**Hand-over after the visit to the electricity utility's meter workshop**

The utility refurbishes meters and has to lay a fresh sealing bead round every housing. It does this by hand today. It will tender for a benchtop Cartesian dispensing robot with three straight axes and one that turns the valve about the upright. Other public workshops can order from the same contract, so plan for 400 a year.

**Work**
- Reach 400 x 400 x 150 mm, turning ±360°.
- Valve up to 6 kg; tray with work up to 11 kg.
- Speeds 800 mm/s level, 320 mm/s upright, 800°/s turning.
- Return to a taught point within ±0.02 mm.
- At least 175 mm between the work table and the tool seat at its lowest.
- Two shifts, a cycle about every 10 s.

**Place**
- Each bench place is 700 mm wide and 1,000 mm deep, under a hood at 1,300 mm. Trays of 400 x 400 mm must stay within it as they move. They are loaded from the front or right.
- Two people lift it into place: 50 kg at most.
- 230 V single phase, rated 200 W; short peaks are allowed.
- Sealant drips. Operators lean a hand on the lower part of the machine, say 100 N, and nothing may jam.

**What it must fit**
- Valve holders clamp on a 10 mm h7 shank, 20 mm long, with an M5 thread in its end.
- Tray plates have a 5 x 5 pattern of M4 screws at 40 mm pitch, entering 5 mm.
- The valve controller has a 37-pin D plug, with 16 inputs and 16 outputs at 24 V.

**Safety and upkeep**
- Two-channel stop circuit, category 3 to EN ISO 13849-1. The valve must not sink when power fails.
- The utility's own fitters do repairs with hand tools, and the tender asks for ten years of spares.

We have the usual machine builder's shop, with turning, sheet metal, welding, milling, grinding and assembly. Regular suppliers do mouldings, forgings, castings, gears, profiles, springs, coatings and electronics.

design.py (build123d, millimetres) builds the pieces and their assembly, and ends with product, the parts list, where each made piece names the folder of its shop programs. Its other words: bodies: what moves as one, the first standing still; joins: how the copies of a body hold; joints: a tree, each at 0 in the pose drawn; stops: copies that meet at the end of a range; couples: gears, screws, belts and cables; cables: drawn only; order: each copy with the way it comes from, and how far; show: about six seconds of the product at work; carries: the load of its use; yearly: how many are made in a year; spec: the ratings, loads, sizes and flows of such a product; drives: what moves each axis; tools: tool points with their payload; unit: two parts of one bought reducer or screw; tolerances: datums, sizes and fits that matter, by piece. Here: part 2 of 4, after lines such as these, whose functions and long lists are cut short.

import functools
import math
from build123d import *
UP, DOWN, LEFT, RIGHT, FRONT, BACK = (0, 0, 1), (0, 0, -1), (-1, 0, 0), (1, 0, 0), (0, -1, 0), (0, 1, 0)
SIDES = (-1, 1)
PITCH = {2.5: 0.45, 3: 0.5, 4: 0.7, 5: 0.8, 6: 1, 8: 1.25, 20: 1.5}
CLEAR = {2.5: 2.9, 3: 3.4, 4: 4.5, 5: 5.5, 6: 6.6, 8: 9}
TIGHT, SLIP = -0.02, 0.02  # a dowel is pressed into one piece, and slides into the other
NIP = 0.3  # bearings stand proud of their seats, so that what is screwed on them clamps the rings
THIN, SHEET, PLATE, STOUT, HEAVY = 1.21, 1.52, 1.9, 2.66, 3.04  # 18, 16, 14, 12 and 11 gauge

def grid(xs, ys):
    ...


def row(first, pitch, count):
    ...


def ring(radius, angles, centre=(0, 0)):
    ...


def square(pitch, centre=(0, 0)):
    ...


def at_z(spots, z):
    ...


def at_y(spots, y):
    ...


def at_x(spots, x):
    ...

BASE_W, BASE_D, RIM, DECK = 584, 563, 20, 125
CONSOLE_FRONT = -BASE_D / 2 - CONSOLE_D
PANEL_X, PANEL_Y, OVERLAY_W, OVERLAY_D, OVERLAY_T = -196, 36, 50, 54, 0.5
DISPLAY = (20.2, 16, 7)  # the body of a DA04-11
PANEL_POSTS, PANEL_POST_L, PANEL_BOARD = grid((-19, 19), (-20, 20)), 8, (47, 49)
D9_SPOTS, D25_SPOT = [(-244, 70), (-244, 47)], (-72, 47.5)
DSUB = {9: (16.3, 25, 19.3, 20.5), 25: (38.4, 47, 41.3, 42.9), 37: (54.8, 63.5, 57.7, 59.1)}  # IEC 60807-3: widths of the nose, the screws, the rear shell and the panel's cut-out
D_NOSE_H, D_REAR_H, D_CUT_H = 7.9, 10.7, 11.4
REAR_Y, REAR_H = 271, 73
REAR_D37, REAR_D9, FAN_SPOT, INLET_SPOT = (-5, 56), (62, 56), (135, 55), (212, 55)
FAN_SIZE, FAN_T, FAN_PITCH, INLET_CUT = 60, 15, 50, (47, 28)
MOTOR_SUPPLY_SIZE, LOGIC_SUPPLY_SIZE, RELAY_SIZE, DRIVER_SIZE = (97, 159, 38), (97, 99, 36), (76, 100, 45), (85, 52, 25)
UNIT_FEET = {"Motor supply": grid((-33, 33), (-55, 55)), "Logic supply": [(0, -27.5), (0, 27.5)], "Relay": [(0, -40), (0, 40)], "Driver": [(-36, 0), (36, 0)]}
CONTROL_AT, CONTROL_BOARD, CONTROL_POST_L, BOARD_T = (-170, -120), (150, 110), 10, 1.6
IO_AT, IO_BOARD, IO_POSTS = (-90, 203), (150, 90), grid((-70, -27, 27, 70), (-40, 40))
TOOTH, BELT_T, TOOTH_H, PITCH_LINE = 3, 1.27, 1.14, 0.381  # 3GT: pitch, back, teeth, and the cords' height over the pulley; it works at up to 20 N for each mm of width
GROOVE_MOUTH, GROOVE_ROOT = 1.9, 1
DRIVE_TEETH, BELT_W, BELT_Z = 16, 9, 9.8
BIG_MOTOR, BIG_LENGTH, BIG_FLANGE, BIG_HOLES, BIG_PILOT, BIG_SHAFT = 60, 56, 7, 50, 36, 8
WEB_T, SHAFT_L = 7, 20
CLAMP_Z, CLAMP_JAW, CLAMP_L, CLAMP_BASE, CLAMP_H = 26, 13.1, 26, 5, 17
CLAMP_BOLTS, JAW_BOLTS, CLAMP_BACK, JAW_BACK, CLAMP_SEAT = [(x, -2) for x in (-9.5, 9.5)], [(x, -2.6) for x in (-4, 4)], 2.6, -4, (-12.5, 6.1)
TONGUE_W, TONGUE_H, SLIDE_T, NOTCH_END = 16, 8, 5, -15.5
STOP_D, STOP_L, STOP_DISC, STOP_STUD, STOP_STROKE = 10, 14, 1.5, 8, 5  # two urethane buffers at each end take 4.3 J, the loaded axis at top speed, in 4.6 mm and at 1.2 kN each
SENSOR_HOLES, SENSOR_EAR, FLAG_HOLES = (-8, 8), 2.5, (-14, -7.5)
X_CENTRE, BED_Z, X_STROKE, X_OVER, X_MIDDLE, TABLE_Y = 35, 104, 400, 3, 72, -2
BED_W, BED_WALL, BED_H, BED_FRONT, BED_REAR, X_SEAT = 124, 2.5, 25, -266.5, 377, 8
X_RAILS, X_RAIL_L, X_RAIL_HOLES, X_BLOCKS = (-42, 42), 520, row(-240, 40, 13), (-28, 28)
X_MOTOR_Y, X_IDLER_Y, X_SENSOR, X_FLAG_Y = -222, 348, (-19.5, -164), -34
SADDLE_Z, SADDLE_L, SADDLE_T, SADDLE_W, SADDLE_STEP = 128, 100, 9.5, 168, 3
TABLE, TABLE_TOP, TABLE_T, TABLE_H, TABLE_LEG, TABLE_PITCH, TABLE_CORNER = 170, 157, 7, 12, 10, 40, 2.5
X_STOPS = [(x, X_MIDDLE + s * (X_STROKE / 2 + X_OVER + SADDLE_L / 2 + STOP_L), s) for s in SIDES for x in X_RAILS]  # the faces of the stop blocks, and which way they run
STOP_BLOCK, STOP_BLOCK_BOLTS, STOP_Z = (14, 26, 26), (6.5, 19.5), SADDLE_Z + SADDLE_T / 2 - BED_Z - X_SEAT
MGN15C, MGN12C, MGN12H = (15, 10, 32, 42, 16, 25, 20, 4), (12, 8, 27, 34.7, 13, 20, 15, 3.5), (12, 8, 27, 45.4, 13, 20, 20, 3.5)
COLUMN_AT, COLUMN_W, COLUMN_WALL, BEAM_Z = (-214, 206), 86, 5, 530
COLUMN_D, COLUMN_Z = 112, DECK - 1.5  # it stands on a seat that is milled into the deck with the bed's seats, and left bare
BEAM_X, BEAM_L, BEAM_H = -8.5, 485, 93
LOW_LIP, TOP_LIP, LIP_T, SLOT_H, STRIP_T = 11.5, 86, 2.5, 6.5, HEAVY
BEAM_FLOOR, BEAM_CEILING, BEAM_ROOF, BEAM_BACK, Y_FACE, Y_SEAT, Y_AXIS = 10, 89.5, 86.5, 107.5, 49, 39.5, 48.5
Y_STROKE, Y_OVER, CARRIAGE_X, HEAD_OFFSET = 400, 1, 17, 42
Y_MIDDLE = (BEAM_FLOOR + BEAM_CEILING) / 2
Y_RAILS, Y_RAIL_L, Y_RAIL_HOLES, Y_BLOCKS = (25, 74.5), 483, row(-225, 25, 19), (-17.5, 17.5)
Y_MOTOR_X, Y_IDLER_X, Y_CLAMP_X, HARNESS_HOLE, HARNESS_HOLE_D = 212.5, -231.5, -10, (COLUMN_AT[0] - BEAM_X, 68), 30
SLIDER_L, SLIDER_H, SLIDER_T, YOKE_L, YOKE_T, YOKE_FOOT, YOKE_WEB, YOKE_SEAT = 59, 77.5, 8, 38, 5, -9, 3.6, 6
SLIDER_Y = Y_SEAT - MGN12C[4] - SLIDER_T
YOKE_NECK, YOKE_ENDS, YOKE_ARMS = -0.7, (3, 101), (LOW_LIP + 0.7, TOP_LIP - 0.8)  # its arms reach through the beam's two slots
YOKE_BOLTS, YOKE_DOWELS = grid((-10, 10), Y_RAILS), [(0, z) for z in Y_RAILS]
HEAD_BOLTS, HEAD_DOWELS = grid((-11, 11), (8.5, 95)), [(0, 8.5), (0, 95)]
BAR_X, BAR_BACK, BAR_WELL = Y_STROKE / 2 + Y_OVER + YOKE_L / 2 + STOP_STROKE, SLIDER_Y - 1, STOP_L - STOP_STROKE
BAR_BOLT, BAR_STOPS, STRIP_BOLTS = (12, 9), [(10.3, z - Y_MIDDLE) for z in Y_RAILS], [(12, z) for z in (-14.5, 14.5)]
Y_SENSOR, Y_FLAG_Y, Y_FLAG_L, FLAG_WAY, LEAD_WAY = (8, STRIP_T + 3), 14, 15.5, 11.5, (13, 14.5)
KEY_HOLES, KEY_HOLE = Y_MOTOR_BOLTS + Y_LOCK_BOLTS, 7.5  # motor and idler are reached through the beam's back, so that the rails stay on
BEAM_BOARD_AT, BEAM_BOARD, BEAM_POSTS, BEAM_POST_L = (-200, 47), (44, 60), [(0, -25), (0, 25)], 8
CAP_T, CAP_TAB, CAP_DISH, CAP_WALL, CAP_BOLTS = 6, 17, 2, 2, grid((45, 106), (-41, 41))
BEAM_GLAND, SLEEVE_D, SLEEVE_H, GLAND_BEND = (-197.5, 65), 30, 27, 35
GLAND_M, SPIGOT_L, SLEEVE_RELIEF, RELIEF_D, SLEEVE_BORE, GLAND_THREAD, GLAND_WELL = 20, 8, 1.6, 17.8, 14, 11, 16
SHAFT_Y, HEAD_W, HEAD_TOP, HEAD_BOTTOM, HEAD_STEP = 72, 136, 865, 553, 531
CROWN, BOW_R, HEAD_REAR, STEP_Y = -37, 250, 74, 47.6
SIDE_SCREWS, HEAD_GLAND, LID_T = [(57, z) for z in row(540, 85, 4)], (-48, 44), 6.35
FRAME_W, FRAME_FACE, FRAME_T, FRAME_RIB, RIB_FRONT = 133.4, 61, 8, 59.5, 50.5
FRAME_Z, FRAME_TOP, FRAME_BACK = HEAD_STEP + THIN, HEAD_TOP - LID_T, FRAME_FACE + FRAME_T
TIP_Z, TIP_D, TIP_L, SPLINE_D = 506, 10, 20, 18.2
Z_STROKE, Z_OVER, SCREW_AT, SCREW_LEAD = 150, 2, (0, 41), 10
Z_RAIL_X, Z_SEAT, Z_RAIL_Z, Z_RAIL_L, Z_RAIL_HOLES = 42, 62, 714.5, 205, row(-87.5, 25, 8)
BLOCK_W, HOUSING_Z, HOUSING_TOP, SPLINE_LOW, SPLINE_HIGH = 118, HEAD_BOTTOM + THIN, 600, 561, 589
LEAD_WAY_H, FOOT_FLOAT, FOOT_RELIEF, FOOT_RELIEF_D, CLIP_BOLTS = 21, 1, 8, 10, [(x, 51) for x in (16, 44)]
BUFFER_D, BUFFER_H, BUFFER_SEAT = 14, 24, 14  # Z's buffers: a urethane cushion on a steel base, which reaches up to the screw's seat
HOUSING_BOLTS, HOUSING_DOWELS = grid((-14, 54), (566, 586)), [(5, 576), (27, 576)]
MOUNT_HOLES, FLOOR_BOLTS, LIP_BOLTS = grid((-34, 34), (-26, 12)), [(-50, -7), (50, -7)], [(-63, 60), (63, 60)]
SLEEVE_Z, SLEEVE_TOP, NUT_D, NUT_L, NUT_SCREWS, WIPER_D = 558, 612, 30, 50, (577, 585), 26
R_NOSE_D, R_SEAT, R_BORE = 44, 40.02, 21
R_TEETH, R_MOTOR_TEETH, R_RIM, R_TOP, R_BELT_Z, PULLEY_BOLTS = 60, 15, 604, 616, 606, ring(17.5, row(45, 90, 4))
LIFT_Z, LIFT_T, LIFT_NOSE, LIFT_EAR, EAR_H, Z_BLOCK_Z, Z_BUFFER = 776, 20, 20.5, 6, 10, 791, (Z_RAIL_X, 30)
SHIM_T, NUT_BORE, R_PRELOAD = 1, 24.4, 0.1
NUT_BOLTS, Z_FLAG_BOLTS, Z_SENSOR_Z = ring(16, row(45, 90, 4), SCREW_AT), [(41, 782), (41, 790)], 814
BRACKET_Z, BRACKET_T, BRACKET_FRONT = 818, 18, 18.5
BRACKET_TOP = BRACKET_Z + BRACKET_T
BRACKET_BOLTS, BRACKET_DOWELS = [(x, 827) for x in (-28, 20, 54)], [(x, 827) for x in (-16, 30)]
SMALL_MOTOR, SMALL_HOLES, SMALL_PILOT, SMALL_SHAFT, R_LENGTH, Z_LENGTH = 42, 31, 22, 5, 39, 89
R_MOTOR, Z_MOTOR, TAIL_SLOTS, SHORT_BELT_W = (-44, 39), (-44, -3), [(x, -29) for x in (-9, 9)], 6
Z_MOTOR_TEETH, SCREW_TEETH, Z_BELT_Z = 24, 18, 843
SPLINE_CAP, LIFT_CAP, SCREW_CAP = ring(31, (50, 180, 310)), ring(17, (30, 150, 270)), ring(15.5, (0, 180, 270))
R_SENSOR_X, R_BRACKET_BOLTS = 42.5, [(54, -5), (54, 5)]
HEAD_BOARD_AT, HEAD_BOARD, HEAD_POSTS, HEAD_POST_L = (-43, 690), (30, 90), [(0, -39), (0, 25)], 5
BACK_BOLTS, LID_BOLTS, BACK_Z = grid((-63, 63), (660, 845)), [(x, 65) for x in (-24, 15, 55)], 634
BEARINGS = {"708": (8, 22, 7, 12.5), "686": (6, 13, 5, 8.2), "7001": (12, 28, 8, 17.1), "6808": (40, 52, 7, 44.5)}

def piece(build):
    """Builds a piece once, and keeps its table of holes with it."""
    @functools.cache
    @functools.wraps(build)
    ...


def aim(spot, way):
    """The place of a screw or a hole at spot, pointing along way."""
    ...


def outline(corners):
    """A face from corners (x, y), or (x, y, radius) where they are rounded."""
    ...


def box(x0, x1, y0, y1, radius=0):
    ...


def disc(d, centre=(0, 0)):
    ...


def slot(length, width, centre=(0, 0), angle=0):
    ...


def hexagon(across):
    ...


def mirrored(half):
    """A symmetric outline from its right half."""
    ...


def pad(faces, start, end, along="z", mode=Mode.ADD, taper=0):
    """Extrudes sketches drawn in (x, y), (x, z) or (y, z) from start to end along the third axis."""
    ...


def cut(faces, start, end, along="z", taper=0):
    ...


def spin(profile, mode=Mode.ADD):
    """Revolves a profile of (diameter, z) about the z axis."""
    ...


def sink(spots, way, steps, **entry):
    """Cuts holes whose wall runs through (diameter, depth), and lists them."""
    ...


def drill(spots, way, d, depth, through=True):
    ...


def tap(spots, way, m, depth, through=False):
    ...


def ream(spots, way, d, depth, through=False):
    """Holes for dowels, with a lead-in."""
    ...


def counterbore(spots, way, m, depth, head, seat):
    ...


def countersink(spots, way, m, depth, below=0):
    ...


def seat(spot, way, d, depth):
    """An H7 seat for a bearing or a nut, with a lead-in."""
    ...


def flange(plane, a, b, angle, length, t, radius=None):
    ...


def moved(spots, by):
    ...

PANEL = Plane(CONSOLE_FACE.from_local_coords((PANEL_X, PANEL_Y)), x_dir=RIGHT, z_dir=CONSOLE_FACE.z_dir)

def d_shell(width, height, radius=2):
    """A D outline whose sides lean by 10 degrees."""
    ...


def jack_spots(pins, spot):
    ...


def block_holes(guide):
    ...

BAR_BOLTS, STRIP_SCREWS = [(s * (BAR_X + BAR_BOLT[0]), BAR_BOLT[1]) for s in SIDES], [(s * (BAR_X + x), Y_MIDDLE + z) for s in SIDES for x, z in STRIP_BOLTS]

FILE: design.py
@piece
def make_beam_strip():
    end = BEAM_L / 2 - 0.2
    with BuildPart() as strip:  # its screws lie under the caps' tabs
        pad(box(-end, end, LOW_LIP + SLOT_H, TOP_LIP - SLOT_H), 0, STRIP_T)
        countersink(at_z(STRIP_SCREWS, STRIP_T), DOWN, 3, STRIP_T, 0.1)
    return strip.part


def cap_plan(inset):
    """The cap seen from above: round corners, and a dished end."""
    x, y0, y1, r = CAP_T - inset, -2 + inset, COLUMN_D - inset, 5 - inset
    with BuildSketch() as plan:
        add(outline([(-inset, y0), (x, y0 + 0.1, r), (x, y1 - 0.1, r), (-inset, y1)]))
        dish = ((COLUMN_D / 2 - 10) ** 2 + CAP_DISH ** 2) / 2 / CAP_DISH
        add(disc(2 * (dish + inset), (CAP_T - CAP_DISH + dish, COLUMN_D / 2)), mode=Mode.SUBTRACT)
    return plan.face()


def cap_skin():
    h = BEAM_H / 2
    with BuildPart() as skin:
        pad(cap_plan(0), -h, h)
        pad(outline([(0, -h), (CAP_T + 1, 0.12 - h), (CAP_T + 1, h - 0.12), (0, h)]), -3, COLUMN_D + 1, "y", Mode.INTERSECT)
        cut([disc(6.4, s) for s in CAP_BOLTS], CAP_WALL, CAP_T + 1, "x", taper=-1)
        cut([disc(CLEAR[3], s) for s in CAP_BOLTS], 0, CAP_WALL, "x")
    return skin.part


def cap_hollow():
    h = BEAM_H / 2
    with BuildPart() as hollow:
        pad(cap_plan(CAP_WALL) & box(0, CAP_T, 0, COLUMN_D), 2 - h, h - 2)
        cut([disc(10, s) for s in CAP_BOLTS], -1, CAP_T, "x")
    return hollow.part


@piece
def make_beam_cap():
    h = BEAM_H / 2
    with BuildPart() as cap:
        add(cap_skin())
        add(cap_hollow(), mode=Mode.SUBTRACT)
        pad(box(-2, 0, -h, h), 0, -CAP_TAB, "x", taper=0.6)
    return cap.part


Y_BLOCK_BOLTS = [(x + along, z + across) for x, z in grid(Y_BLOCKS, Y_RAILS) for across, along in block_holes(MGN12C)]
Y_CLAMP_BOLTS = [(Y_CLAMP_X + x, Y_AXIS - y) for x, y in CLAMP_BOLTS]
Y_FLAG_BOLTS = [(Y_FLAG_Y, Y_MIDDLE + z) for z in FLAG_HOLES]
Y_GROOVE, Y_CLAMP_SINK = Y_FACE - CLAMP_Z - SLIDER_Y, 0.6


@piece
def make_slider():
    with BuildPart() as slider:
        pad(box(-SLIDER_L / 2, SLIDER_L / 2, Y_MIDDLE - SLIDER_H / 2, Y_MIDDLE + SLIDER_H / 2, 1), 0, SLIDER_T, "y")
        cut(box(-SLIDER_L, SLIDER_L, Y_AXIS - CLAMP_SEAT[1], Y_AXIS - CLAMP_SEAT[0]), Y_GROOVE, SLIDER_T, "y")
        counterbore(at_y(Y_BLOCK_BOLTS, 0), BACK, 3, SLIDER_T, 6, 3.3)
        countersink(at_y(Y_CLAMP_BOLTS, 0), BACK, 3, Y_GROOVE, Y_CLAMP_SINK)
        tap(at_y(YOKE_BOLTS, 0), BACK, 4, SLIDER_T, True)
        ream(at_y(YOKE_DOWELS, 0), BACK, 4 + TIGHT, SLIDER_T, True)
    return slider.part


@piece
def make_yoke():
    with BuildPart() as yoke:
        pad(box(-YOKE_L / 2, YOKE_L / 2, *YOKE_ENDS), YOKE_FOOT, YOKE_NECK, "y")
        pad(box(-YOKE_L / 2, YOKE_L / 2, *YOKE_ARMS), YOKE_NECK, SLIDER_Y, "y")
        cut(box(-YOKE_L, YOKE_L, YOKE_ARMS[0] + YOKE_T, YOKE_ARMS[1] - YOKE_T), YOKE_FOOT, YOKE_WEB, "y")
        counterbore(at_y(YOKE_BOLTS, YOKE_WEB), BACK, 4, SLIDER_Y - YOKE_WEB, 7.5, YOKE_SEAT)
        ream(at_y(YOKE_DOWELS, YOKE_WEB), BACK, 4 + SLIP, SLIDER_Y - YOKE_WEB, True)
        tap(at_y(HEAD_BOLTS, YOKE_FOOT), BACK, 5, YOKE_NECK - YOKE_FOOT, True)
        ream(at_y(HEAD_DOWELS, YOKE_FOOT), BACK, 4 + TIGHT, YOKE_NECK - YOKE_FOOT, True)
        tap(at_x(Y_FLAG_BOLTS, -YOKE_L / 2), RIGHT, 3, 6)
    return yoke.part


@piece
def make_gland_sleeve():
    d, h, m, core = SLEEVE_D, SLEEVE_H, GLAND_M, GLAND_M - PITCH[GLAND_M]
    outside = [(m - 2, -SPIGOT_L), (m, 1 - SPIGOT_L), (m, -SLEEVE_RELIEF), (RELIEF_D, -SLEEVE_RELIEF), (RELIEF_D, 0), (d - 1, 0), (d, 0.5), (d, h - 0.5), (d - 1, h)]
    inside = [(m, h), (m, h - GLAND_THREAD), (core, h - GLAND_THREAD), (core, h - GLAND_WELL), (SLEEVE_BORE, h - GLAND_WELL), (SLEEVE_BORE, -SPIGOT_L)]
    with BuildPart() as sleeve:  # M20 x 1.5 inside and outside, for the gland
        spin(outside + inside)
    return sleeve.part


# ---- Head
def under(spots, z):
    """Spots (x or y, height) on a piece whose underside is at z."""
    return [(a, b - z) for a, b in spots]


def frame_section(stock=0):
    """The face between the ribs is milled with the rail's seat."""
    w = FRAME_W / 2
    return outline(mirrored([(FRAME_RIB, FRAME_FACE - stock, stock), (FRAME_RIB, RIB_FRONT, 1), (w, RIB_FRONT, 1), (w, FRAME_BACK, 1)]))


FRAME_BOLTS, FRAME_DOWELS = moved(HEAD_BOLTS, (-HEAD_OFFSET, BEAM_Z)), moved(HEAD_DOWELS, (-HEAD_OFFSET, BEAM_Z))
Z_SENSOR_X = -LIFT_NOSE - THIN / 2
Z_SENSOR_BOLTS = [(Z_SENSOR_X + x, Z_SENSOR_Z) for x in SENSOR_HOLES]


@piece
def make_head_frame():
    z0, h, rail = FRAME_Z, FRAME_TOP - FRAME_Z, Z_RAIL_X - MGN12H[0] / 2
    with BuildPart() as frame:
        pad(frame_section(), 0, h)
        cut(box(rail, rail + 13.5, FRAME_FACE - 1, Z_SEAT), 0, h)
        cut(box(-FRAME_W, -FRAME_RIB + 1, RIB_FRONT - 1, FRAME_FACE), HOUSING_Z - z0, HOUSING_TOP + 10 - z0)
        tap(at_y([(Z_RAIL_X, Z_RAIL_Z + z - z0) for z in Z_RAIL_HOLES], Z_SEAT), BACK, 3, FRAME_BACK - Z_SEAT, True)
        drill(at_y(under(FRAME_BOLTS, z0), FRAME_FACE), BACK, CLEAR[5], FRAME_T)
        ream(at_y(under(HOUSING_DOWELS + BRACKET_DOWELS, z0), FRAME_FACE), BACK, 4 + TIGHT, FRAME_T, True)
        ream(at_y(under(FRAME_DOWELS, z0), FRAME_BACK), FRONT, 4 + SLIP, FRAME_T, True)
        tap(at_y(under(moved(HEAD_POSTS, HEAD_BOARD_AT), z0), FRAME_FACE), BACK, 3, FRAME_T, True)
        tap(at_y(under(Z_SENSOR_BOLTS, z0), FRAME_FACE), BACK, 2.5, FRAME_T, True)
        countersink(at_y(under(HOUSING_BOLTS + BRACKET_BOLTS, z0), FRAME_BACK), FRONT, 5, FRAME_T, 0.1)
        tap(at_y(under(BACK_BOLTS, z0), FRAME_BACK), FRONT, 3, 6)
        for s in SIDES:
            tap(at_x(under(SIDE_SCREWS, z0), s * FRAME_W / 2), (-s, 0, 0), 3, FRAME_W / 2 - FRAME_RIB, True)
        tap(at_z(LID_BOLTS, h), DOWN, 4, 9)
        tap(at_z(LIP_BOLTS, 0), UP, 3, 5.2)
    return frame.part


def retainer_plan(d, bolts, lobe, blend):
    with BuildSketch() as plan:
        add([disc(d)] + [disc(lobe, s) for s in bolts])
        fillet([v for v in plan.vertices() if len([e for e in plan.edges() if any((Vector(v) - Vector(u)).length < 1e-6 for u in e.vertices())]) == 2 and abs(Vector(v).length - d / 2) < 1e-4 and any((Vector(v) - Vector(s)).length < lobe / 2 + 1e-4 for s in bolts)], blend)
    return plan.face()


RECESS_H = SPLINE_LOW + NIP - HOUSING_Z
R_TAIL, Z_TAIL = moved(TAIL_SLOTS, R_MOTOR), moved([(-x, -y) for x, y in TAIL_SLOTS], Z_MOTOR)


@piece
def make_spline_housing():
    z0, h, w, d = HOUSING_Z, HOUSING_TOP - HOUSING_Z, BLOCK_W / 2, BEARINGS["6808"][1]
    notch = (R_MOTOR[0] + SMALL_MOTOR / 2 + 1.5, R_MOTOR[1] - SMALL_MOTOR / 2 - 1.5)
    with BuildPart() as housing:
        pad(outline([(-w, -26, 3), (-40, -32, 10), (40, -32, 10), (w, -26, 3), (w, FRAME_FACE, 1), (notch[0], FRAME_FACE, 1), (*notch, 6.5), (-w, notch[1], 1)]), 0, h)
        cut(retainer_plan(57, SPLINE_CAP, 11, 2), 0, RECESS_H)
        cut(box(-w - 10, -39, 8, notch[1] + 10, 3.3), 0, LEAD_WAY_H)
        seat((0, 0, RECESS_H), UP, d, SPLINE_HIGH + BEARINGS["6808"][2] - z0 - RECESS_H)
        cut(disc(d - 4), 0, h)
        seat((*SCREW_AT, h), DOWN, BEARINGS["686"][1], BEARINGS["686"][2] + FOOT_FLOAT)
        cut(disc(FOOT_RELIEF_D, SCREW_AT), h - FOOT_RELIEF, h)
        tap(at_z(SPLINE_CAP, RECESS_H), UP, 3, 7)
        tap(at_z(MOUNT_HOLES, 0), UP, 5, 20)
        tap(at_z(FLOOR_BOLTS, 0), UP, 4, 8)
        tap(at_z(R_TAIL, h), DOWN, 4, 9)
        tap(at_z(R_BRACKET_BOLTS + CLIP_BOLTS + [Z_BUFFER], h), DOWN, 3, 7)
        tap(at_y(under(HOUSING_BOLTS, z0), FRAME_FACE), FRONT, 5, 10)
        ream(at_y(under(HOUSING_DOWELS, z0), FRAME_FACE), FRONT, 4 + SLIP, 5.5)
    return housing.part


BUFFER_WELL = LIFT_Z + LIFT_T + Z_OVER + BUFFER_H - BRACKET_Z


@piece
def make_screw_bracket():
    z0, h, w, (_, d, wide, _) = BRACKET_Z, BRACKET_T, BLOCK_W / 2, BEARINGS["708"]
    with BuildPart() as bracket:
        pad(box(-w, w, BRACKET_FRONT, FRAME_FACE, 1), 0, h)
        seat((*SCREW_AT, h), DOWN, d, 2 * wide - NIP)
        cut([disc(d - 4, SCREW_AT), disc(17, (HEAD_GLAND[0] + 1, HEAD_GLAND[1] + 1))], 0, h)
        cut(disc(BUFFER_D + 0.4, Z_BUFFER), 0, BUFFER_WELL)
        tap(at_z([Z_BUFFER], BUFFER_WELL), UP, 3, 7)
        tap(at_z(moved(SCREW_CAP, SCREW_AT), h), DOWN, 3, 7)
        tap(at_z(Z_TAIL, h), DOWN, 4, 9)
        tap(at_y(under(BRACKET_BOLTS, z0), FRAME_FACE), FRONT, 5, 10)
        ream(at_y(under(BRACKET_DOWELS, z0), FRAME_FACE), FRONT, 4 + SLIP, 5.5)
    return bracket.part


Z_BLOCK_BOLTS, Z_BLOCK_Y = moved(block_holes(MGN12H), (Z_RAIL_X, Z_BLOCK_Z)), Z_SEAT - MGN12H[4]


@piece
def make_lift_block():
    z0, h, n, (_, d, wide, _) = LIFT_Z, LIFT_T, LIFT_NOSE, BEARINGS["7001"]
    back, side, arm = Z_BLOCK_Y - SHIM_T, Z_RAIL_X + 15.5, 22
    ear = back - LIFT_EAR
    with BuildPart() as block:
        pad(outline([(-n, -n, n - 0.5), (n, -n, n - 0.5), (n, arm, 6.5), (side, arm, 1), (side, back, 1), (n, back, 6.5), (n, 57, 1), (-n, 57, 1)]), 0, h)
        pad(outline([(n + 6.5, ear, 1), (side, ear, 1), (side, back, 1), (n + 6.5, back)]), h, h + EAR_H)
        seat((0, 0, h), DOWN, d, 2 * wide - NIP)
        cut([disc(d - 4), disc(NUT_BORE, SCREW_AT)], 0, h)  # the ball nut finds its own centre at the bottom of the stroke, and is tightened there
        tap(at_z(LIFT_CAP, h), DOWN, 3, 7)
        tap(at_z(NUT_BOLTS, h), DOWN, 4, 7.5)
        spots = under(Z_BLOCK_BOLTS, z0)
        counterbore(at_y([s for s in spots if s[1] < h], arm), BACK, 3, back - arm, 6.5, ear - arm)
        drill(at_y([s for s in spots if s[1] > h], ear), BACK, CLEAR[3], LIFT_EAR)
        tap(at_x(under(Z_FLAG_BOLTS, z0), -n), RIGHT, 3, 5.8)
    return block.part


@piece
def make_lift_shim():  # ground to the gap that is measured with the shaft fully down, so that guide and spline don't strain each other
    with BuildPart() as shim:
        pad(box(-MGN12H[2] / 2, MGN12H[2] / 2, -15, 15, 1), 0, SHIM_T)
        cut([disc(CLEAR[3], s) for s in block_holes(MGN12H)], 0, SHIM_T)
    return shim.part


def retainer(plan, bore, bolts):
    with BuildPart() as ring_plate:
        pad(plan, 0, PLATE)
        cut([disc(bore)] + [disc(CLEAR[3], s) for s in bolts], 0, PLATE)
    return ring_plate.part


@piece
def make_spline_retainer():
    return retainer(retainer_plan(56, SPLINE_CAP, 9, 3), 48, SPLINE_CAP)


@piece
def make_lift_retainer():
    return retainer(disc(2 * LIFT_NOSE + 0.4), 24, LIFT_CAP)


@piece
def make_screw_retainer():
    return retainer(disc(39), 18, SCREW_CAP)


@piece
def make_motor_plate():  # its slots set the belt's tension
    h = SMALL_MOTOR / 2
    with BuildPart() as plate:
        pad(outline(mirrored([(h - 3, -36, 3), (h - 3, -h - 3), (h, -h + 1), (h, h, 3)])), 0, HEAVY)
        cut([disc(SMALL_PILOT + 0.3)] + [disc(CLEAR[3], s) for s in square(SMALL_HOLES)] + [slot(8, CLEAR[4], s) for s in TAIL_SLOTS], 0, HEAVY)
    return plate.part


@piece
def make_spline_sleeve():
    h, step, (bore, _, _, shoulder) = SLEEVE_TOP - SLEEVE_Z, SPLINE_LOW - SLEEVE_Z, BEARINGS["6808"]
    with BuildPart() as sleeve:
        spin([(WIPER_D, 0), (shoulder - 0.5, 0), (shoulder - 0.5, step), (bore, step), (bore, h - 0.5), (bore - 1, h), (NUT_D + 1, h), (NUT_D, h - 0.5), (NUT_D, h - NUT_L), (WIPER_D, h - NUT_L)])
        tap(at_z(PULLEY_BOLTS, h), DOWN, 2.5, 6.5)
        tap([(bore / 2, 0, z - SLEEVE_Z) for z in NUT_SCREWS], LEFT, 4, 5.5, True)
    return sleeve.part


SPACER_L, INNER_SPACER, OUTER_SPACER = SPLINE_HIGH - SPLINE_LOW - BEARINGS["6808"][2], (40.1, 44), (47.8, 51.9)


def spacer(bore, outside, length):
    with BuildPart() as tube:
        spin([(bore, 0), (outside, 0), (outside, length - 0.3), (outside - 0.6, length), (bore, length)])
    return tube.part


@piece
def make_inner_spacer():  # ground shorter than the outer one by the bearings' end play and their preload
    return spacer(*INNER_SPACER, SPACER_L - R_PRELOAD)


@piece
def make_outer_spacer():
    return spacer(*OUTER_SPACER, SPACER_L)


def tip_radius(teeth):
    return teeth * TOOTH / 2 / math.pi - PITCH_LINE


def toothed(teeth):
    tip = tip_radius(teeth)
    half = lambda w, r: math.degrees(w / 2 / r)
    return outline([p for a in row(0, 360 / teeth, teeth) for r, w in ((tip, -GROOVE_MOUTH), (tip - TOOTH_H, -GROOVE_ROOT), (tip - TOOTH_H, GROOVE_ROOT), (tip, GROOVE_MOUTH)) for p in ring(r, [a + half(w, r)])])


R_NOSE = SPLINE_HIGH + BEARINGS["6808"][2] - R_PRELOAD
R_WEB = SLEEVE_TOP + NIP - R_NOSE


@piece
def make_r_pulley():  # 3GT teeth
    h, rim, web = R_TOP - R_NOSE, R_RIM - R_NOSE, R_WEB
    with BuildPart() as pulley:
        pad(toothed(R_TEETH), rim, h)
        pad(disc(R_NOSE_D), 0, rim)
        spin([(0, 0), (R_SEAT + 1, 0), (R_SEAT, 0.5), (R_SEAT, web), (R_BORE, web), (R_BORE, h), (0, h)], Mode.SUBTRACT)
        drill(at_z(PULLEY_BOLTS, h), DOWN, CLEAR[2.5], h - web)
    return pulley.part


@piece
def make_r_flag():  # its two halves give the shaft's side of home within a turn; the controller's FRAM keeps the count of turns
    with BuildPart() as flag:
        pad(disc(59), 0, THIN)
        pad(disc(68) & box(-40, 40, 0, 40), 0, THIN)
        cut([disc(22)] + [disc(CLEAR[2.5], s) for s in PULLEY_BOLTS], 0, THIN)
    return flag.part


R_SENSOR_Z = R_TOP + THIN / 2


@piece
def make_sensor_bracket():
    t = STOUT
    with BuildPart() as bracket:
        pad(box(2 * t, 16, -9, 9), 0, t)
        flange(Plane.XY, (2 * t, -9), (2 * t, 9), 90, 28.5 - 2 * t, t)
        cut([disc(CLEAR[3], (x - R_SENSOR_X, y)) for x, y in R_BRACKET_BOLTS], 0, t)
        tap([(0, 0, R_SENSOR_Z - HOUSING_TOP + z) for z in SENSOR_HOLES], RIGHT, 2.5, t, True)
        drill([(0, 0, R_SENSOR_Z - HOUSING_TOP)], RIGHT, 5, t)
    return bracket.part


@piece
def make_z_flag():
    with BuildPart() as flag:
        pad(outline([(37, 2, 1), (53, 2, 1), (53, Z_SENSOR_Z - LIFT_Z), (47, Z_SENSOR_Z - LIFT_Z), (47, 19, 1), (37, 19, 1)]), 0, THIN)
        cut([disc(CLEAR[3], s) for s in under(Z_FLAG_BOLTS, LIFT_Z)], 0, THIN)
    return flag.part


BOW_ANGLE, CORNER_R = 13, 2


def bow(inset):
    """From the middle of the head's front to its right side: where the bow ends, and the corner."""
    a = math.radians(BOW_ANGLE)
    end = Vector((BOW_R - inset) * math.sin(a), CROWN + BOW_R - (BOW_R - inset) * math.cos(a))
    return end, Vector(HEAD_W / 2 - inset, end.Y + (HEAD_W / 2 - inset - end.X) * math.tan(a))


def head_plan(inset, rear):
    with BuildSketch() as plan:
        end, corner = bow(inset)
        with BuildLine():
            Polyline(end, corner, (corner.X, rear), (-corner.X, rear), (-corner.X, corner.Y), (-end.X, end.Y))
            ThreePointArc((-end.X, end.Y), (0, CROWN + inset), end)
        make_face()
        fillet([v for v in plan.vertices() if abs(v.Y - corner.Y) < 1e-6], CORNER_R + THIN - inset)
    return plan.face()


@piece
def make_head_cover():
    h, step = HEAD_TOP - HEAD_STEP, HEAD_BOTTOM - HEAD_STEP
    with BuildPart() as cover:
        pad(head_plan(0, HEAD_REAR) - head_plan(THIN, HEAD_REAR + 1), 0, h)
        cut(outline([(2 * CROWN, -1), (STEP_Y - 1, -1), (STEP_Y - 1, step, 3), (2 * CROWN, step)]), -HEAD_W, HEAD_W, "x")
        cut([disc(CLEAR[3], s) for s in under(SIDE_SCREWS, HEAD_STEP)], -HEAD_W, HEAD_W, "x")
    return cover.part


@piece
def make_head_lid():
    with BuildPart() as lid:
        pad(head_plan(THIN + 0.3, HEAD_REAR), 0, LID_T)
        countersink(at_z(LID_BOLTS, LID_T), DOWN, 4, LID_T)
        tap(at_z([HEAD_GLAND], LID_T), DOWN, 20, LID_T, True)
    return lid.part


@piece
def make_head_floor():
    t, w, drop = THIN, HEAD_W / 2 - THIN - 0.3, HEAD_BOTTOM - HEAD_STEP
    with BuildPart() as floor:
        pad(head_plan(THIN + 0.3, STEP_Y - t), 0, t)
        riser = flange(Plane.XY, (-w, STEP_Y - t), (w, STEP_Y - t), -90, drop - 3 * t, t)
        flange(riser, (0, drop - 3 * t), (2 * w, drop - 3 * t), 90, FRAME_BACK - STEP_Y - 2 * t, t)
        cut([disc(SPLINE_D + 3)] + [disc(CLEAR[5], s) for s in MOUNT_HOLES] + [disc(CLEAR[4], s) for s in FLOOR_BOLTS], 0, t)
        cut([disc(CLEAR[3], s) for s in LIP_BOLTS], -drop, t - drop)
    return floor.part


@piece
def make_head_back():
    with BuildPart() as back:
        pad(box(-FRAME_W / 2 + 0.2, FRAME_W / 2 - 0.2, 0, FRAME_TOP - BACK_Z - 0.3, 1), 0, THIN)
        cut([disc(CLEAR[3], s) for s in under(BACK_BOLTS, BACK_Z)], 0, THIN)
    return back.part


# ---- Bought parts
HEADS = {"ISO4762": {2.5: (4.5, 2.5, 2), 3: (5.5, 3, 2.5), 4: (7, 4, 3), 5: (8.5, 5, 4), 6: (10, 6, 5)}, "ISO7380": {2.5: (4.7, 1.35, 1.5), 3: (5.7, 1.65, 2), 4: (7.6, 2.2, 2.5)},
         "ISO10642": {3: (6.72, 1.86, 2), 4: (8.96, 2.48, 2.5), 5: (11.2, 3.1, 3)}, "ISO4026": {3: (3, 3, 1.5), 4: (4, 3, 2)}}  # head's diameter and height, key
NUTS = {"ISO4032 M4": (4, 7, 3.2), "ISO4032 M8": (8, 13, 6.8), "ISO4035 M8": (8, 13, 4), "ISO4035 M8x0.75": (8, 13, 4)}

@functools.cache
def make_standard(name):
    """A screw, nut, washer, pin or clinch part to its standard."""
    kind, size = name.split()
    m, length = [*map(float, size.lstrip("M").split("x")), 0][:2]
    with BuildPart() as part:
        if kind in HEADS:
            d, h, key = HEADS[kind][m]
            shank = [(0, -length), (0.77 * m, -length), (m, 0.12 * m - length)]
            head = {"ISO4762": [(m, 0), (d, 0), (d, 0.9 * h), (0.9 * d, h), (0, h)], "ISO7380": [(m, 0), (d, 0), (d, 0.15 * h), (0.8 * d, 0.65 * h), (0.5 * d, h), (0, h)], "ISO10642": [(m, -h), (d, 0), (0, 0)], "ISO4026": [(m, 0), (0, 0)]}[kind]
            spin(shank + head)
            cut(hexagon(key), head[-1][1], head[-1][1] - 0.6 * h)
        elif name in NUTS:
            pad(hexagon(NUTS[name][1]) - disc(m), 0, NUTS[name][2])
        elif kind == "ISO7089":
            pad(disc(16) - disc(8.4), 0, 1.6)
        elif kind == "ISO2338":
            spin([(0, 0), (0.8 * m, 0), (m, 0.1 * m), (m, length - 0.1 * m), (0.8 * m, length), (0, length)])
        elif kind == "CLINCH":
            spin([(m, -0.9), (5.4, -0.9), (5.4, 0), (7.9, 0), (7.9, 2), (m, 2)])
        elif kind == "STANDOFF":
            pad(disc(4.2) - disc(m), 0, length)
        else:
            pad(disc(m), 0, length if kind == "STUD" else -length)
    return part.part


@piece
def make_bearing_ring(size, outer):
    bore, d, wide, shoulder = BEARINGS[size]
    a, b = (shoulder + 0.6, d) if outer else (bore, shoulder)
    with BuildPart() as race:
        spin([(a, 0), (b - 0.6 * outer, 0), (b, 0.3), (b, wide - 0.3), (b - 0.6 * outer, wide), (a, wide)])
    return race.part


SMALL_THREAD = 4.5


def motor_socket(size, length):
    """Where the plug goes into a motor."""
    return (size / 2 + 5, 0, 6.5 - length) if size == BIG_MOTOR else (-2, -size / 2 - 2.5, 5.5 - length)


@piece
def make_motor(size, length, holes, pilot, shaft):
    """The 60 mm frame has through holes in its flange, and relieved corners behind them. The 42 mm frame has M3 threads."""
    h, (x, y, z) = size / 2, motor_socket(size, length)
    corners = lambda c: outline(mirrored([(h - c, -h), (h, c - h), (h, h - c), (h - c, h)]))
    with BuildPart() as motor:
        pad(corners(size / 12), 0, -10)
        pad(corners(size / 7), -10, 10 - length)
        pad(corners(size / 12), 10 - length, -length)
        pad(disc(pilot - 0.03), 0, 1.2)
        pad(box(h - 1, x, -7, 7) if size == BIG_MOTOR else box(x - 5, x + 5, y - 2.5, 1 - h), z - 3.5, z + 3.5)
        cut(disc(shaft + 0.06), 1.2, -20.1)
        if size == BIG_MOTOR:
            cut([disc(CLEAR[4], s) for s in square(holes)], 0, -BIG_FLANGE)
            cut([Pos(*s) * box(-5.5, 5.5, -5.5, 5.5, 2) for s in square(holes + 2)], -BIG_FLANGE, -length)
        else:
            cut([disc(3, s) for s in square(holes)], 0, -SMALL_THREAD)
    return motor.part


def two_flats(d, z0, z1):
    cut([Rot(Z=a) * box(d / 2 - 0.5, d, -d, d) for a in (0, 90)], z0, z1)


@piece
def make_motor_shaft(d):
    with BuildPart() as shaft:
        spin([(0, -20), (d, -20), (d, SHAFT_L - 0.4), (d - 0.8, SHAFT_L), (0, SHAFT_L)])
        two_flats(d, 2, SHAFT_L)
    return shaft.part


HUB_L, FLANGE_T = 6, 1


def hub_d(bore):
    return bore + 8


@piece
def make_pulley(teeth, bore, belt):
    """z = 0 is the end of the hub."""
    face, rim = belt + (0.6 if belt == BELT_W else 1), 2 * tip_radius(teeth) + 3.5
    with BuildPart() as pulley:
        pad(disc(hub_d(bore)), 0, HUB_L)
        pad(disc(rim), HUB_L, HUB_L + FLANGE_T)
        pad(toothed(teeth), HUB_L + FLANGE_T, HUB_L + FLANGE_T + face)
        pad(disc(rim), HUB_L + FLANGE_T + face, HUB_L + 2 * FLANGE_T + face)
        cut(disc(bore + 0.01), 0, 20)
        for x, y in ring(1, (0, 90)):
            sink([(x * hub_d(bore) / 2, y * hub_d(bore) / 2, HUB_L / 2)], (-x, -y, 0), [(3, 0), (3, 4.6)])
    return pulley.part


IDLER_L, IDLER_HEAD, IDLER_RIM = 12.5, (9.6, 2.8), 18


@piece
def make_idler_wheel():
    low, high = BELT_Z - 0.3 - TONGUE_H, BELT_Z + BELT_W + 0.3 - TONGUE_H
    with BuildPart() as wheel:
        pad(toothed(DRIVE_TEETH), low, high)
        pad(disc(IDLER_RIM), low - FLANGE_T, low)
        pad(disc(IDLER_RIM), high, high + FLANGE_T)
        cut(disc(6.1), 0, 20)
        cut(disc(IDLER_HEAD[0] + 0.4), IDLER_L - IDLER_HEAD[1] - 0.2, 20)
    return wheel.part


@piece
def make_idler_hub():
    (d, h), (cone, deep, _) = IDLER_HEAD, HEADS["ISO10642"][4]
    with BuildPart() as hub:  # its axle's head lies flush
        spin([(4.05, 0), (6, 0), (6, IDLER_L - h), (d, IDLER_L - h), (d, IDLER_L), (cone, IDLER_L), (4.05, IDLER_L - deep + 0.025)])
    return hub.part


@piece
def make_belt(span, teeth_a, teeth_b, width):
    """An endless belt round a wheel at the origin and one at span along x."""
    def loop(grow):
        a, b = tip_radius(teeth_a) + grow, tip_radius(teeth_b) + grow
        s = (a - b) / span
        c = math.sqrt(1 - s * s)
        p, q = [(a * s, k * a * c) for k in SIDES], [(span + b * s, k * b * c) for k in SIDES]
        return Face(Wire([Edge.make_line(p[0], q[0]), Edge.make_three_point_arc(q[0], (span + b, 0), q[1]), Edge.make_line(q[1], p[1]), Edge.make_three_point_arc(p[1], (-a, 0), p[0])]))
    with BuildPart() as belt:
        pad(loop(BELT_T) - loop(0), 0, width)
    return belt.part


def rail_section(guide, grow=0):
    w, h = guide[0] / 2 + grow, guide[1] + grow
    return outline(mirrored([(w, 0), (w, h - 4 - grow), (w - 1, h - 3 - grow), (w, h - 2 - grow), (w, h)]))


@piece
def make_rail(guide, length, holes):
    with BuildPart() as rail:
        pad(rail_section(guide), -length / 2, length / 2, "y")
        counterbore([(0, y, guide[1]) for y in holes], DOWN, 3, guide[1], 6, 4.5)
    return rail.part


@piece
def make_guide_block(guide):
    w, length, h = guide[2:5]
    with BuildPart() as block:
        pad(box(-w / 2, w / 2, h / 4 - 0.25, h), 6.5 - length / 2, length / 2 - 6.5, "y")
        for s in SIDES:
            pad(box(0.3 - w / 2, w / 2 - 0.3, h / 4 - 0.25, h - 0.4), s * (length / 2 - 6.5), s * length / 2, "y")
        cut(rail_section(guide, 0.02), -length, length, "y")
        cut([disc(3, s) for s in block_holes(guide)], h, h - 4.4)
    return block.part


@piece
def make_buffer():
    with BuildPart() as buffer:
        spin([(3.2, 0), (BUFFER_D, 0), (BUFFER_D, BUFFER_H - 0.5), (BUFFER_D - 1, BUFFER_H), (5.7, BUFFER_H), (5.7, BUFFER_SEAT), (3.2, BUFFER_SEAT)])
    return buffer.part


@piece
def make_stop_core():
    with BuildPart() as core:
        spin([(0, -STOP_STUD), (3.2, -STOP_STUD), (4, 0.4 - STOP_STUD), (4, 0), (STOP_D, 0), (STOP_D, STOP_DISC), (0, STOP_DISC)])
    return core.part


@piece
def make_stop():
    with BuildPart() as cushion:
        spin([(0, STOP_DISC), (STOP_D, STOP_DISC), (STOP_D, STOP_L, 1), (0, STOP_L)])
    return cushion.part


@piece
def make_sensor():
    with BuildPart() as sensor:
        pad(outline(mirrored([(10.5, 0), (10.5, SENSOR_EAR), (5.5, SENSOR_EAR), (5.5, 12), (2, 12), (2, 5.5)])), -3, 3, "y")
        cut([disc(2.7, (x, 0)) for x in SENSOR_HOLES], 0, SENSOR_EAR)
    return sensor.part


SHAFT_SHOULDER, SHAFT_JOURNAL = LIFT_Z + LIFT_T + NIP - 2 * BEARINGS["7001"][2], BEARINGS["7001"][0]
BALL_TRACKS = ring(SPLINE_D / 2 + 0.4, (90, 270))
LOCK_NUT_H, RUBBER_PRESS = {8: 5, 12: 7}, 0.3


@piece
def make_spline_shaft():
    shoulder, top = SHAFT_SHOULDER - TIP_Z, LIFT_Z + LIFT_T + 9 - TIP_Z
    with BuildPart() as shaft:  # the tool seat is 10 h7, with M5 x 10
        spin([(0, 0), (TIP_D - 1, 0), (TIP_D, 0.5), (TIP_D, TIP_L), (SPLINE_D - 1.5, TIP_L), (SPLINE_D, TIP_L + 0.75), (SPLINE_D, shoulder - 2), (16.5, shoulder - 1), (16.5, shoulder), (SHAFT_JOURNAL, shoulder), (SHAFT_JOURNAL, top - 0.8), (SHAFT_JOURNAL - 1.6, top), (0, top)])
        cut([disc(3.2, s) for s in BALL_TRACKS], TIP_L, shoulder)
        tap([(0, 0, 0)], UP, 5, 10)
    return shaft.part


@piece
def make_spline_nut():
    with BuildPart() as nut:
        spin([(SPLINE_D + 0.1, 0), (NUT_D - 1, 0), (NUT_D - 0.01, 0.5), (NUT_D - 0.01, NUT_L - 0.5), (NUT_D - 1, NUT_L), (SPLINE_D + 0.1, NUT_L)])
        pad([disc(3.14, s) for s in BALL_TRACKS], 4, NUT_L - 4)
        cut(slot(26, 4.02, (0, NUT_L / 2), 90), NUT_D / 2 - 2.5, NUT_D, "x")
    return nut.part


@piece
def make_wiper():
    with BuildPart() as wiper:  # it turns with the shaft, and two lobes of its lip run in the ball tracks
        spin([(SPLINE_D - 0.8, 0), (SPLINE_D - 0.8, 0.6), (22, 2), (22, 4), (WIPER_D + RUBBER_PRESS, 4), (WIPER_D + RUBBER_PRESS, 0)])
        pad([disc(3.2 + RUBBER_PRESS, s) for s in BALL_TRACKS], 0, 0.6)
    return wiper.part


SCREW_Z, SCREW_TOP, SCREW_SHOULDER = HOUSING_TOP - BEARINGS["686"][2], 856.5, BRACKET_TOP + NIP - 2 * BEARINGS["708"][2]
SCREW_NECK, NUT_FLANGE = BRACKET_TOP + NIP + LOCK_NUT_H[8] + 0.2, 10


@piece
def make_ball_screw():
    foot, shoulder, neck, top = HOUSING_TOP - SCREW_Z, SCREW_SHOULDER - SCREW_Z, SCREW_NECK - SCREW_Z, SCREW_TOP - SCREW_Z
    with BuildPart() as screw:  # the foot is ground 6 k5, for its bearing
        spin([(0, 0), (5.2, 0), (6.005, 0.4), (6.005, foot), (8, foot), (8, foot + 16), (12, foot + 18), (12, shoulder), (8, shoulder), (8, neck), (6, neck), (6, top - 0.4), (5.2, top), (0, top)])
        two_flats(6, neck + 5, top)
    return screw.part


@piece
def make_ball_nut():
    """z = 0 is the underside of the flange."""
    with BuildPart() as nut:
        pad(disc(40) & box(-20, 20, -15, 15), 0, NUT_FLANGE)
        spin([(0, 0), (23.98, 0), (23.98, -23.5), (23, -24), (0, -24)])
        cut([disc(12.1)] + [disc(CLEAR[4], (x - SCREW_AT[0], y - SCREW_AT[1])) for x, y in NUT_BOLTS], -24, NUT_FLANGE)
    return nut.part


@piece
def make_lock_nut(m):
    with BuildPart() as nut:
        pad(disc(m + 4), 0, 0.8)
        pad(hexagon(m + 5), 0.8, LOCK_NUT_H[m])
        cut(disc(m), 0, LOCK_NUT_H[m])
    return nut.part


GLAND_CAP, SPIRAL_L = 28, 62


def gland_axis(along, bend):
    """A point of the spiral's axis, and its direction there."""
    a = math.radians(bend) * along / SPIRAL_L
    r = SPIRAL_L / math.radians(bend) if bend else 0
    return (Vector(-r * (1 - math.cos(a)), 0, GLAND_CAP + r * math.sin(a)) if bend else Vector(0, 0, GLAND_CAP + along)), Vector(-math.sin(a), 0, math.cos(a))


@piece
def make_gland(bend):
    turns = 7
    with BuildPart() as gland:
        spin([(0, -9), (20, -9), (20, 0), (24, 0), (24, 7), (26, 7), (26, GLAND_CAP - 2), (23, GLAND_CAP), (0, GLAND_CAP)])
        for z0, z1 in ((0, 3.5), (7, 22)):
            pad(hexagon(27) & disc(30.4), z0, z1)
        stations = [gland_axis(SPIRAL_L * k / 4, bend) for k in range(5)]
        loft([Plane(p, x_dir=BACK, z_dir=d) * disc(17 - k * 0.6) for k, (p, d) in enumerate(stations)])
        for k in range(turns):
            p, d = gland_axis(5.2 + 8.7 * k, bend)
            add(Solid.make_torus(10.3 - 0.45 * k, 3.1, Plane(p, z_dir=d.rotate(Axis.Y, -7))))
        stations = [(Vector(0, 0, -10), Vector(UP))] + stations + [(stations[-1][0] + stations[-1][1], stations[-1][1])]
        path = Wire([Edge.make_line(stations[0][0], stations[1][0]), Edge.make_three_point_arc(stations[1][0], stations[3][0], stations[5][0]), Edge.make_line(stations[5][0], stations[6][0])]) if bend else Edge.make_line(stations[0][0], stations[6][0])
        sweep(Pos(Z=-10) * disc(9.6), path, mode=Mode.SUBTRACT)
    return gland.part


FOOT_H, FOOT_SEAT = RIM - SHEET, 7


@piece
def make_foot():
    with BuildPart() as foot:
        spin([(6.4, 0), (30, 0), (27, -FOOT_H, 2), (13, -FOOT_H), (13, -FOOT_SEAT), (6.4, -FOOT_SEAT)])
    return foot.part


D_BODY = 12


def d_core(pins):
    return d_shell(DSUB[pins][0] - 1, D_NOSE_H - 1, 1.5)


@piece
def make_d_socket(pins):
    """The steel shell. z = 0 is the front of its flange."""
    w = DSUB[pins][1] / 2
    with BuildPart() as socket:
        pad(box(-w - 3.6, w + 3.6, -6.3, 6.3, 1.2), -1, 0)
        pad(d_shell(DSUB[pins][0], D_NOSE_H), 0, 5.8)
        pad(d_shell(DSUB[pins][2], D_REAR_H), -1, -4)
        cut(d_core(pins), -4, 5.8)
        if pins != 25:
            pad([disc(5.5, s) for s in jack_spots(pins, (0, 0))], -1, -5)
        cut([disc(3.2 if pins == 25 else 3, s) for s in jack_spots(pins, (0, 0))], -5, 0)
    return socket.part


@piece
def make_d_insert(pins):
    rows = (pins // 2 + 1, pins // 2)
    with BuildPart() as insert:
        pad(d_core(pins), -D_BODY, 6)
        cut([disc(1.1, (x, y)) for n, y in zip(rows, (1.42, -1.42)) for x in row(-1.385 * (n - 1), 2.77, n)], 6, 2)
    return insert.part


@piece
def make_jack_post():
    with BuildPart() as post:
        pad(hexagon(4.75), 0, 4.5)
        pad(disc(3), 0, -5.5)
        cut(disc(2.8), 4.5, 1)
    return post.part


PANEL_GAP = PANEL_POST_L + OVERLAY_T


@piece
def make_display():
    with BuildPart() as display:
        pad(box(-DISPLAY[0] / 2, DISPLAY[0] / 2, -DISPLAY[1] / 2, DISPLAY[1] / 2), 0, DISPLAY[2])
    return display.part


@piece
def make_key():
    with BuildPart() as key:
        pad(box(-3, 3, -3, 3), 0, 3.6)
        spin([(0, 3.6), (3.4, 3.6), (3.4, 5), (8.2, 5), (8.2, PANEL_GAP + 1, 0.8), (0, PANEL_GAP + 1)])
    return key.part


@piece
def make_button():
    with BuildPart() as button:
        spin([(0, -16), (6.5, -16), (6.5, -8), (8, -8), (8, 0), (10.5, 0), (10.5, 1.2), (7.5, 2.2), (7.5, 4.5, 1.5), (0, 4.5)])
    return button.part


INLET_D = 40


@piece
def make_inlet():
    """z = 0 is the panel's outside."""
    w, h = INLET_CUT[0] / 2, INLET_CUT[1] / 2
    with BuildPart() as inlet:
        pad(box(-w - 2, w + 2, -h - 2, h + 2, 2), 0, 2.5)
        pad(box(0.1 - w, w - 0.1, 0.1 - h, h - 0.1, 1), 0, -INLET_D)
        for s in SIDES:
            pad(outline([(s * (w - 1), -SHEET), (s * (w + 0.5), -SHEET), (s * (w - 0.2), -8), (s * (w - 1), -8)]), -5, 5, "y")
        cut(outline([(-22, -12, 1), (-7, -12), (-5, -8), (-5, 8), (-7, 12), (-22, 12, 1)]), 2.5, -15)
        pad([box(x - 2, x + 2, y - 1, y + 1) for x, y in ((-15, -7), (-15, 7), (-11, 0))], -15, -2)
        pad([box(-2, 6, -11, 11), box(10, 20, -8, 8, 1)], 2.5, 4)
    return inlet.part


@piece
def make_fan():
    h = FAN_SIZE / 2
    with BuildPart() as fan:
        pad(box(-h, h, -h, h, 4) - disc(FAN_SIZE - 3), 0, FAN_T)
        pad([Rot(Z=a) * box(0, h - 1, -1, 1) for a in row(45, 90, 4)] + [disc(25)], 0, 2)
        pad(disc(25), 2, FAN_T - 1)
        pad([Rot(Z=a) * outline([(11, -3), (26, 0), (24.5, 11), (11, 3)]) for a in row(0, 360 / 7, 7)], 6, 8)
        cut([disc(4.3, s) for s in square(FAN_PITCH)], 0, FAN_T)
    return fan.part


TERMINAL_H = 14


@piece
def make_supply(name, size):
    w, d, h = size
    with BuildPart() as supply:
        pad(box(-w / 2, w / 2, -d / 2, d / 2 - 14), 0, h)
        pad(box(8 - w / 2, w / 2 - 8, d / 2 - 14, d / 2), 0, TERMINAL_H)
        cut([box(x - 1.5, x + 1.5, 10 - d / 2, d / 2 - 24) for x in row(-36, 8, 10)], h, h - 1)
        cut([disc(3, s) for s in UNIT_FEET[name]], 0, 6)
    return supply.part


@piece
def make_relay():
    w, d, h = RELAY_SIZE
    with BuildPart() as relay:
        pad(box(-w / 2, w / 2, -d / 2, d / 2, 2), 0, h - 6)
        pad([box(2 - w / 2, w / 2 - 2, y - 5, y + 5) for _, y in UNIT_FEET["Relay"]], h - 6, h)
        cut([disc(3, s) for s in UNIT_FEET["Relay"]], 0, 6)
    return relay.part


DRIVER_PLUGS = {"signal": (-22, 12), "motor": (0, -12), "power": (24, 12), "link": (24, -12)}


@piece
def make_driver():
    w, d, h = DRIVER_SIZE
    with BuildPart() as driver:
        pad(box(-w / 2, w / 2, -d / 2, d / 2, 2), 0, 7)
        pad(box(11 - w / 2, w / 2 - 11, 1 - d / 2, d / 2 - 1), 7, h - 7)
        pad([box(x - 4, x + 4, y - 8, y + 8) for x, y in DRIVER_PLUGS.values()], h - 7, h)
        cut([disc(3, s) for s in UNIT_FEET["Driver"]], 0, 6)
    return driver.part


@piece
def make_board_post():
    with BuildPart() as post:
        pad(disc(6) - disc(3.2), 0, HEAD_POST_L)
    return post.part


@piece
def make_board_pillar():
    with BuildPart() as pillar:
        pad(hexagon(5.5) - disc(3), 0, BEAM_POST_L)
    return pillar.part


@piece
def make_bush(d, length):
    """A rubber liner for a hole of diameter d that a cable passes. z = 0 is the underside of its flange."""
    tight, h = d + RUBBER_PRESS, min(d / 3, 4.7)
    with BuildPart() as bush:
        spin([(d - 1.6, -length), (d - 0.4, -length), (tight, 0.5 - length), (tight, 0), (d + 3, 0), (d + 3, h), (d - 1.6, h)])
    return bush.part


@piece
def make_hole_plug():
    tight = KEY_HOLE + RUBBER_PRESS
    with BuildPart() as plug:
        spin([(0, -4.4), (KEY_HOLE - 0.6, -4.4), (tight, -3.6), (tight, 0), (KEY_HOLE + 2, 0), (KEY_HOLE + 1, 0.8), (0, 0.8)])
    return plug.part


CLIP_T, CLIP_EYE = 1.6, (6, 2.1)


@piece
def make_cable_clip():
    with BuildPart() as clip:
        pad(box(-3, 3, -3.5, CLIP_EYE[0]), 0, CLIP_T)
        pad(disc(2 * CLIP_EYE[1] - 0.1, CLIP_EYE), -3, 3, "x")
        cut(disc(2.1, CLIP_EYE), -3, 3, "x")
        cut(disc(3.2), 0, CLIP_T)
    return clip.part


TAG_T, WASHER_T = 0.8, 0.5


@piece
def make_lock_washer():
    with BuildPart() as washer:
        pad(outline([p for a in row(0, 36, 10) for p in ring(3.2, [a]) + ring(4, [a + 6, a + 24]) + ring(3.2, [a + 30])]) - disc(4.3), 0, WASHER_T)
    return washer.part


@piece
def make_earth_tag():
    with BuildPart() as tag:
        pad(disc(8.5), 0, TAG_T)
        pad(box(-12, 0, -2, 2), 0, TAG_T)
        pad(box(-14, -8, -2, 2), 0, 3.6)
        cut(disc(4.3), 0, TAG_T)
    return tag.part


# ---- Where everything stands
def frame(origin, x, z):
    return Location(Plane(origin, x_dir=x, z_dir=z))


def aimed(place, spots, way):
    return [place * aim(spot, way) for spot in spots]


def pinned(place, spots, way, depth):
    """Dowels that stand depth deep in holes that start at spots."""
    return [place * aim(Vector(spot) + Vector(way) * depth, way) for spot in spots]


HERE = Location()
PLATE_AT, REAR_AT, PANEL_AT = Pos(Z=RIM - SHEET), Pos(0, REAR_Y, RIM), Location(PANEL)
BED_AT, SADDLE_AT, TABLE_AT = Pos(X_CENTRE, 0, BED_Z), Pos(X_CENTRE, TABLE_Y, SADDLE_Z), Pos(X_CENTRE, TABLE_Y, TABLE_TOP - TABLE_H)
BEAM_AT = Pos(BEAM_X, COLUMN_AT[1] - COLUMN_D / 2, BEAM_Z)
YOKE_AT = BEAM_AT * Pos(X=CARRIAGE_X)
SLIDER_AT, HEAD_AT = YOKE_AT * Pos(Y=SLIDER_Y), Pos(BEAM_X + CARRIAGE_X + HEAD_OFFSET, SHAFT_Y)
CAPS_AT = [BEAM_AT * Pos(s * BEAM_L / 2, 0, BEAM_H / 2) * Rot(Y=90 - 90 * s) for s in SIDES]
DRIVES_AT = [BED_AT * frame((0, X_MOTOR_Y, 0), BACK, UP), BEAM_AT * frame((Y_MOTOR_X, Y_FACE, Y_AXIS), LEFT, FRONT)]
SPANS = [X_IDLER_Y - X_MOTOR_Y, Y_MOTOR_X - Y_IDLER_X]
IDLERS_AT = [at * Pos(X=span) for at, span in zip(DRIVES_AT, SPANS)]
CLAMPS_AT = [at * Pos(x, 0, CLAMP_Z) for at, x in zip(DRIVES_AT, (TABLE_Y - X_MOTOR_Y, Y_MOTOR_X - CARRIAGE_X - Y_CLAMP_X))]
PULLEYS_AT = [at * Pos(Z=BELT_Z - 0.3 - FLANGE_T - HUB_L) for at in DRIVES_AT]
X_RAILS_AT = [BED_AT * Pos(x, X_MIDDLE, X_SEAT) for x in X_RAILS]
Y_RAILS_AT = [BEAM_AT * frame((0, Y_SEAT, z), DOWN, FRONT) for z in Y_RAILS]
Z_RAIL_AT = HEAD_AT * frame((Z_RAIL_X, Z_SEAT, Z_RAIL_Z), RIGHT, FRONT)
FLAGS_AT = [SADDLE_AT * frame((X_SENSOR[0], X_FLAG_Y, 0), LEFT, DOWN), YOKE_AT * frame((-YOKE_L / 2, Y_FLAG_Y, Y_MIDDLE), UP, LEFT)]
BARS_AT = [BEAM_AT * Pos(s * BAR_X, 0, Y_MIDDLE) * Rot(Y=90 - 90 * s) for s in SIDES]
STOP_BLOCKS_AT = [BED_AT * Pos(x, y, X_SEAT) * Rot(Z=90 - 90 * s) for x, y, s in X_STOPS]
SENSORS_AT = [BED_AT * Pos(*X_SENSOR, WEB_T), BARS_AT[0] * frame((*Y_SENSOR, 0), UP, BACK), HEAD_AT * frame((Z_SENSOR_X, FRAME_FACE, Z_SENSOR_Z), RIGHT, FRONT), HEAD_AT * frame((R_SENSOR_X, 0, R_SENSOR_Z), UP, LEFT)]
STOPS_AT = [at * aim((0, 0, STOP_Z), BACK) for at in STOP_BLOCKS_AT] + [spot for at in BARS_AT for spot in aimed(at, at_x(BAR_STOPS, BAR_WELL), RIGHT)]
BUFFERS_AT = [HEAD_AT * aim((*Z_BUFFER, HOUSING_TOP), DOWN), HEAD_AT * aim((*Z_BUFFER, BRACKET_Z + BUFFER_WELL), UP)]
R_MOTOR_AT, Z_MOTOR_AT = HEAD_AT * Pos(*R_MOTOR, HOUSING_TOP), HEAD_AT * Pos(*Z_MOTOR, BRACKET_TOP) * Rot(Z=180)
SCREW_AXIS = HEAD_AT * Pos(*SCREW_AT)
HUB_UP = Pos(Z=SHORT_BELT_W + 0.5 + FLANGE_T + HUB_L) * Rot(0, 180, 90)
R_PINION_AT, Z_PULLEY_AT, SCREW_PULLEY_AT = HEAD_AT * Pos(*R_MOTOR, R_BELT_Z) * HUB_UP, HEAD_AT * Pos(*Z_MOTOR, Z_BELT_Z) * Rot(Z=180) * HUB_UP, SCREW_AXIS * Pos(Z=Z_BELT_Z) * HUB_UP
R_SPAN, Z_SPAN = math.hypot(*R_MOTOR), math.dist(Z_MOTOR, SCREW_AT)
SLEEVES_AT = [BEAM_AT * Pos(*BEAM_GLAND, BEAM_H), HEAD_AT * Pos(*HEAD_GLAND, HEAD_TOP)]
HEAD_BOARD_PLACE = HEAD_AT * frame((HEAD_BOARD_AT[0], FRAME_FACE - HEAD_POST_L, HEAD_BOARD_AT[1]), RIGHT, FRONT)
BEAM_BOARD_PLACE = BEAM_AT * frame((BEAM_BOARD_AT[0], BEAM_BACK - BEAM_POST_L, BEAM_BOARD_AT[1]), RIGHT, FRONT)
CONTROL_PLACE, IO_PLACE, PANEL_TOP = PLATE_AT * Pos(*CONTROL_AT, CONTROL_POST_L), PLATE_AT * Pos(*IO_AT, CONTROL_POST_L), PANEL_AT * Pos(Z=-PANEL_POST_L)
in_front = lambda spot, y: frame((spot[0], y, spot[1]), RIGHT, FRONT)
in_rear = lambda spot, y: frame((spot[0], y, spot[1]), LEFT, BACK)
D9_AT = [in_front(s, CONSOLE_FRONT + SHEET) for s in D9_SPOTS] + [in_rear(REAR_D9, REAR_Y - SHEET)]
D25_AT, D37_AT, INLET_AT, FAN_AT = in_front(D25_SPOT, CONSOLE_FRONT - 1), in_rear(REAR_D37, REAR_Y - SHEET), in_rear(INLET_SPOT, REAR_Y), in_front(FAN_SPOT, REAR_Y - SHEET)
JACKS_AT = [at * Pos(x, 0, z) for at, pins, z in [(D9_AT[0], 9, SHEET), (D9_AT[1], 9, SHEET), (D25_AT, 25, 0), (D9_AT[2], 9, SHEET), (D37_AT, 37, SHEET)] for x, _ in jack_spots(pins, (0, 0))]
LIFT_TOP = LIFT_Z + LIFT_T
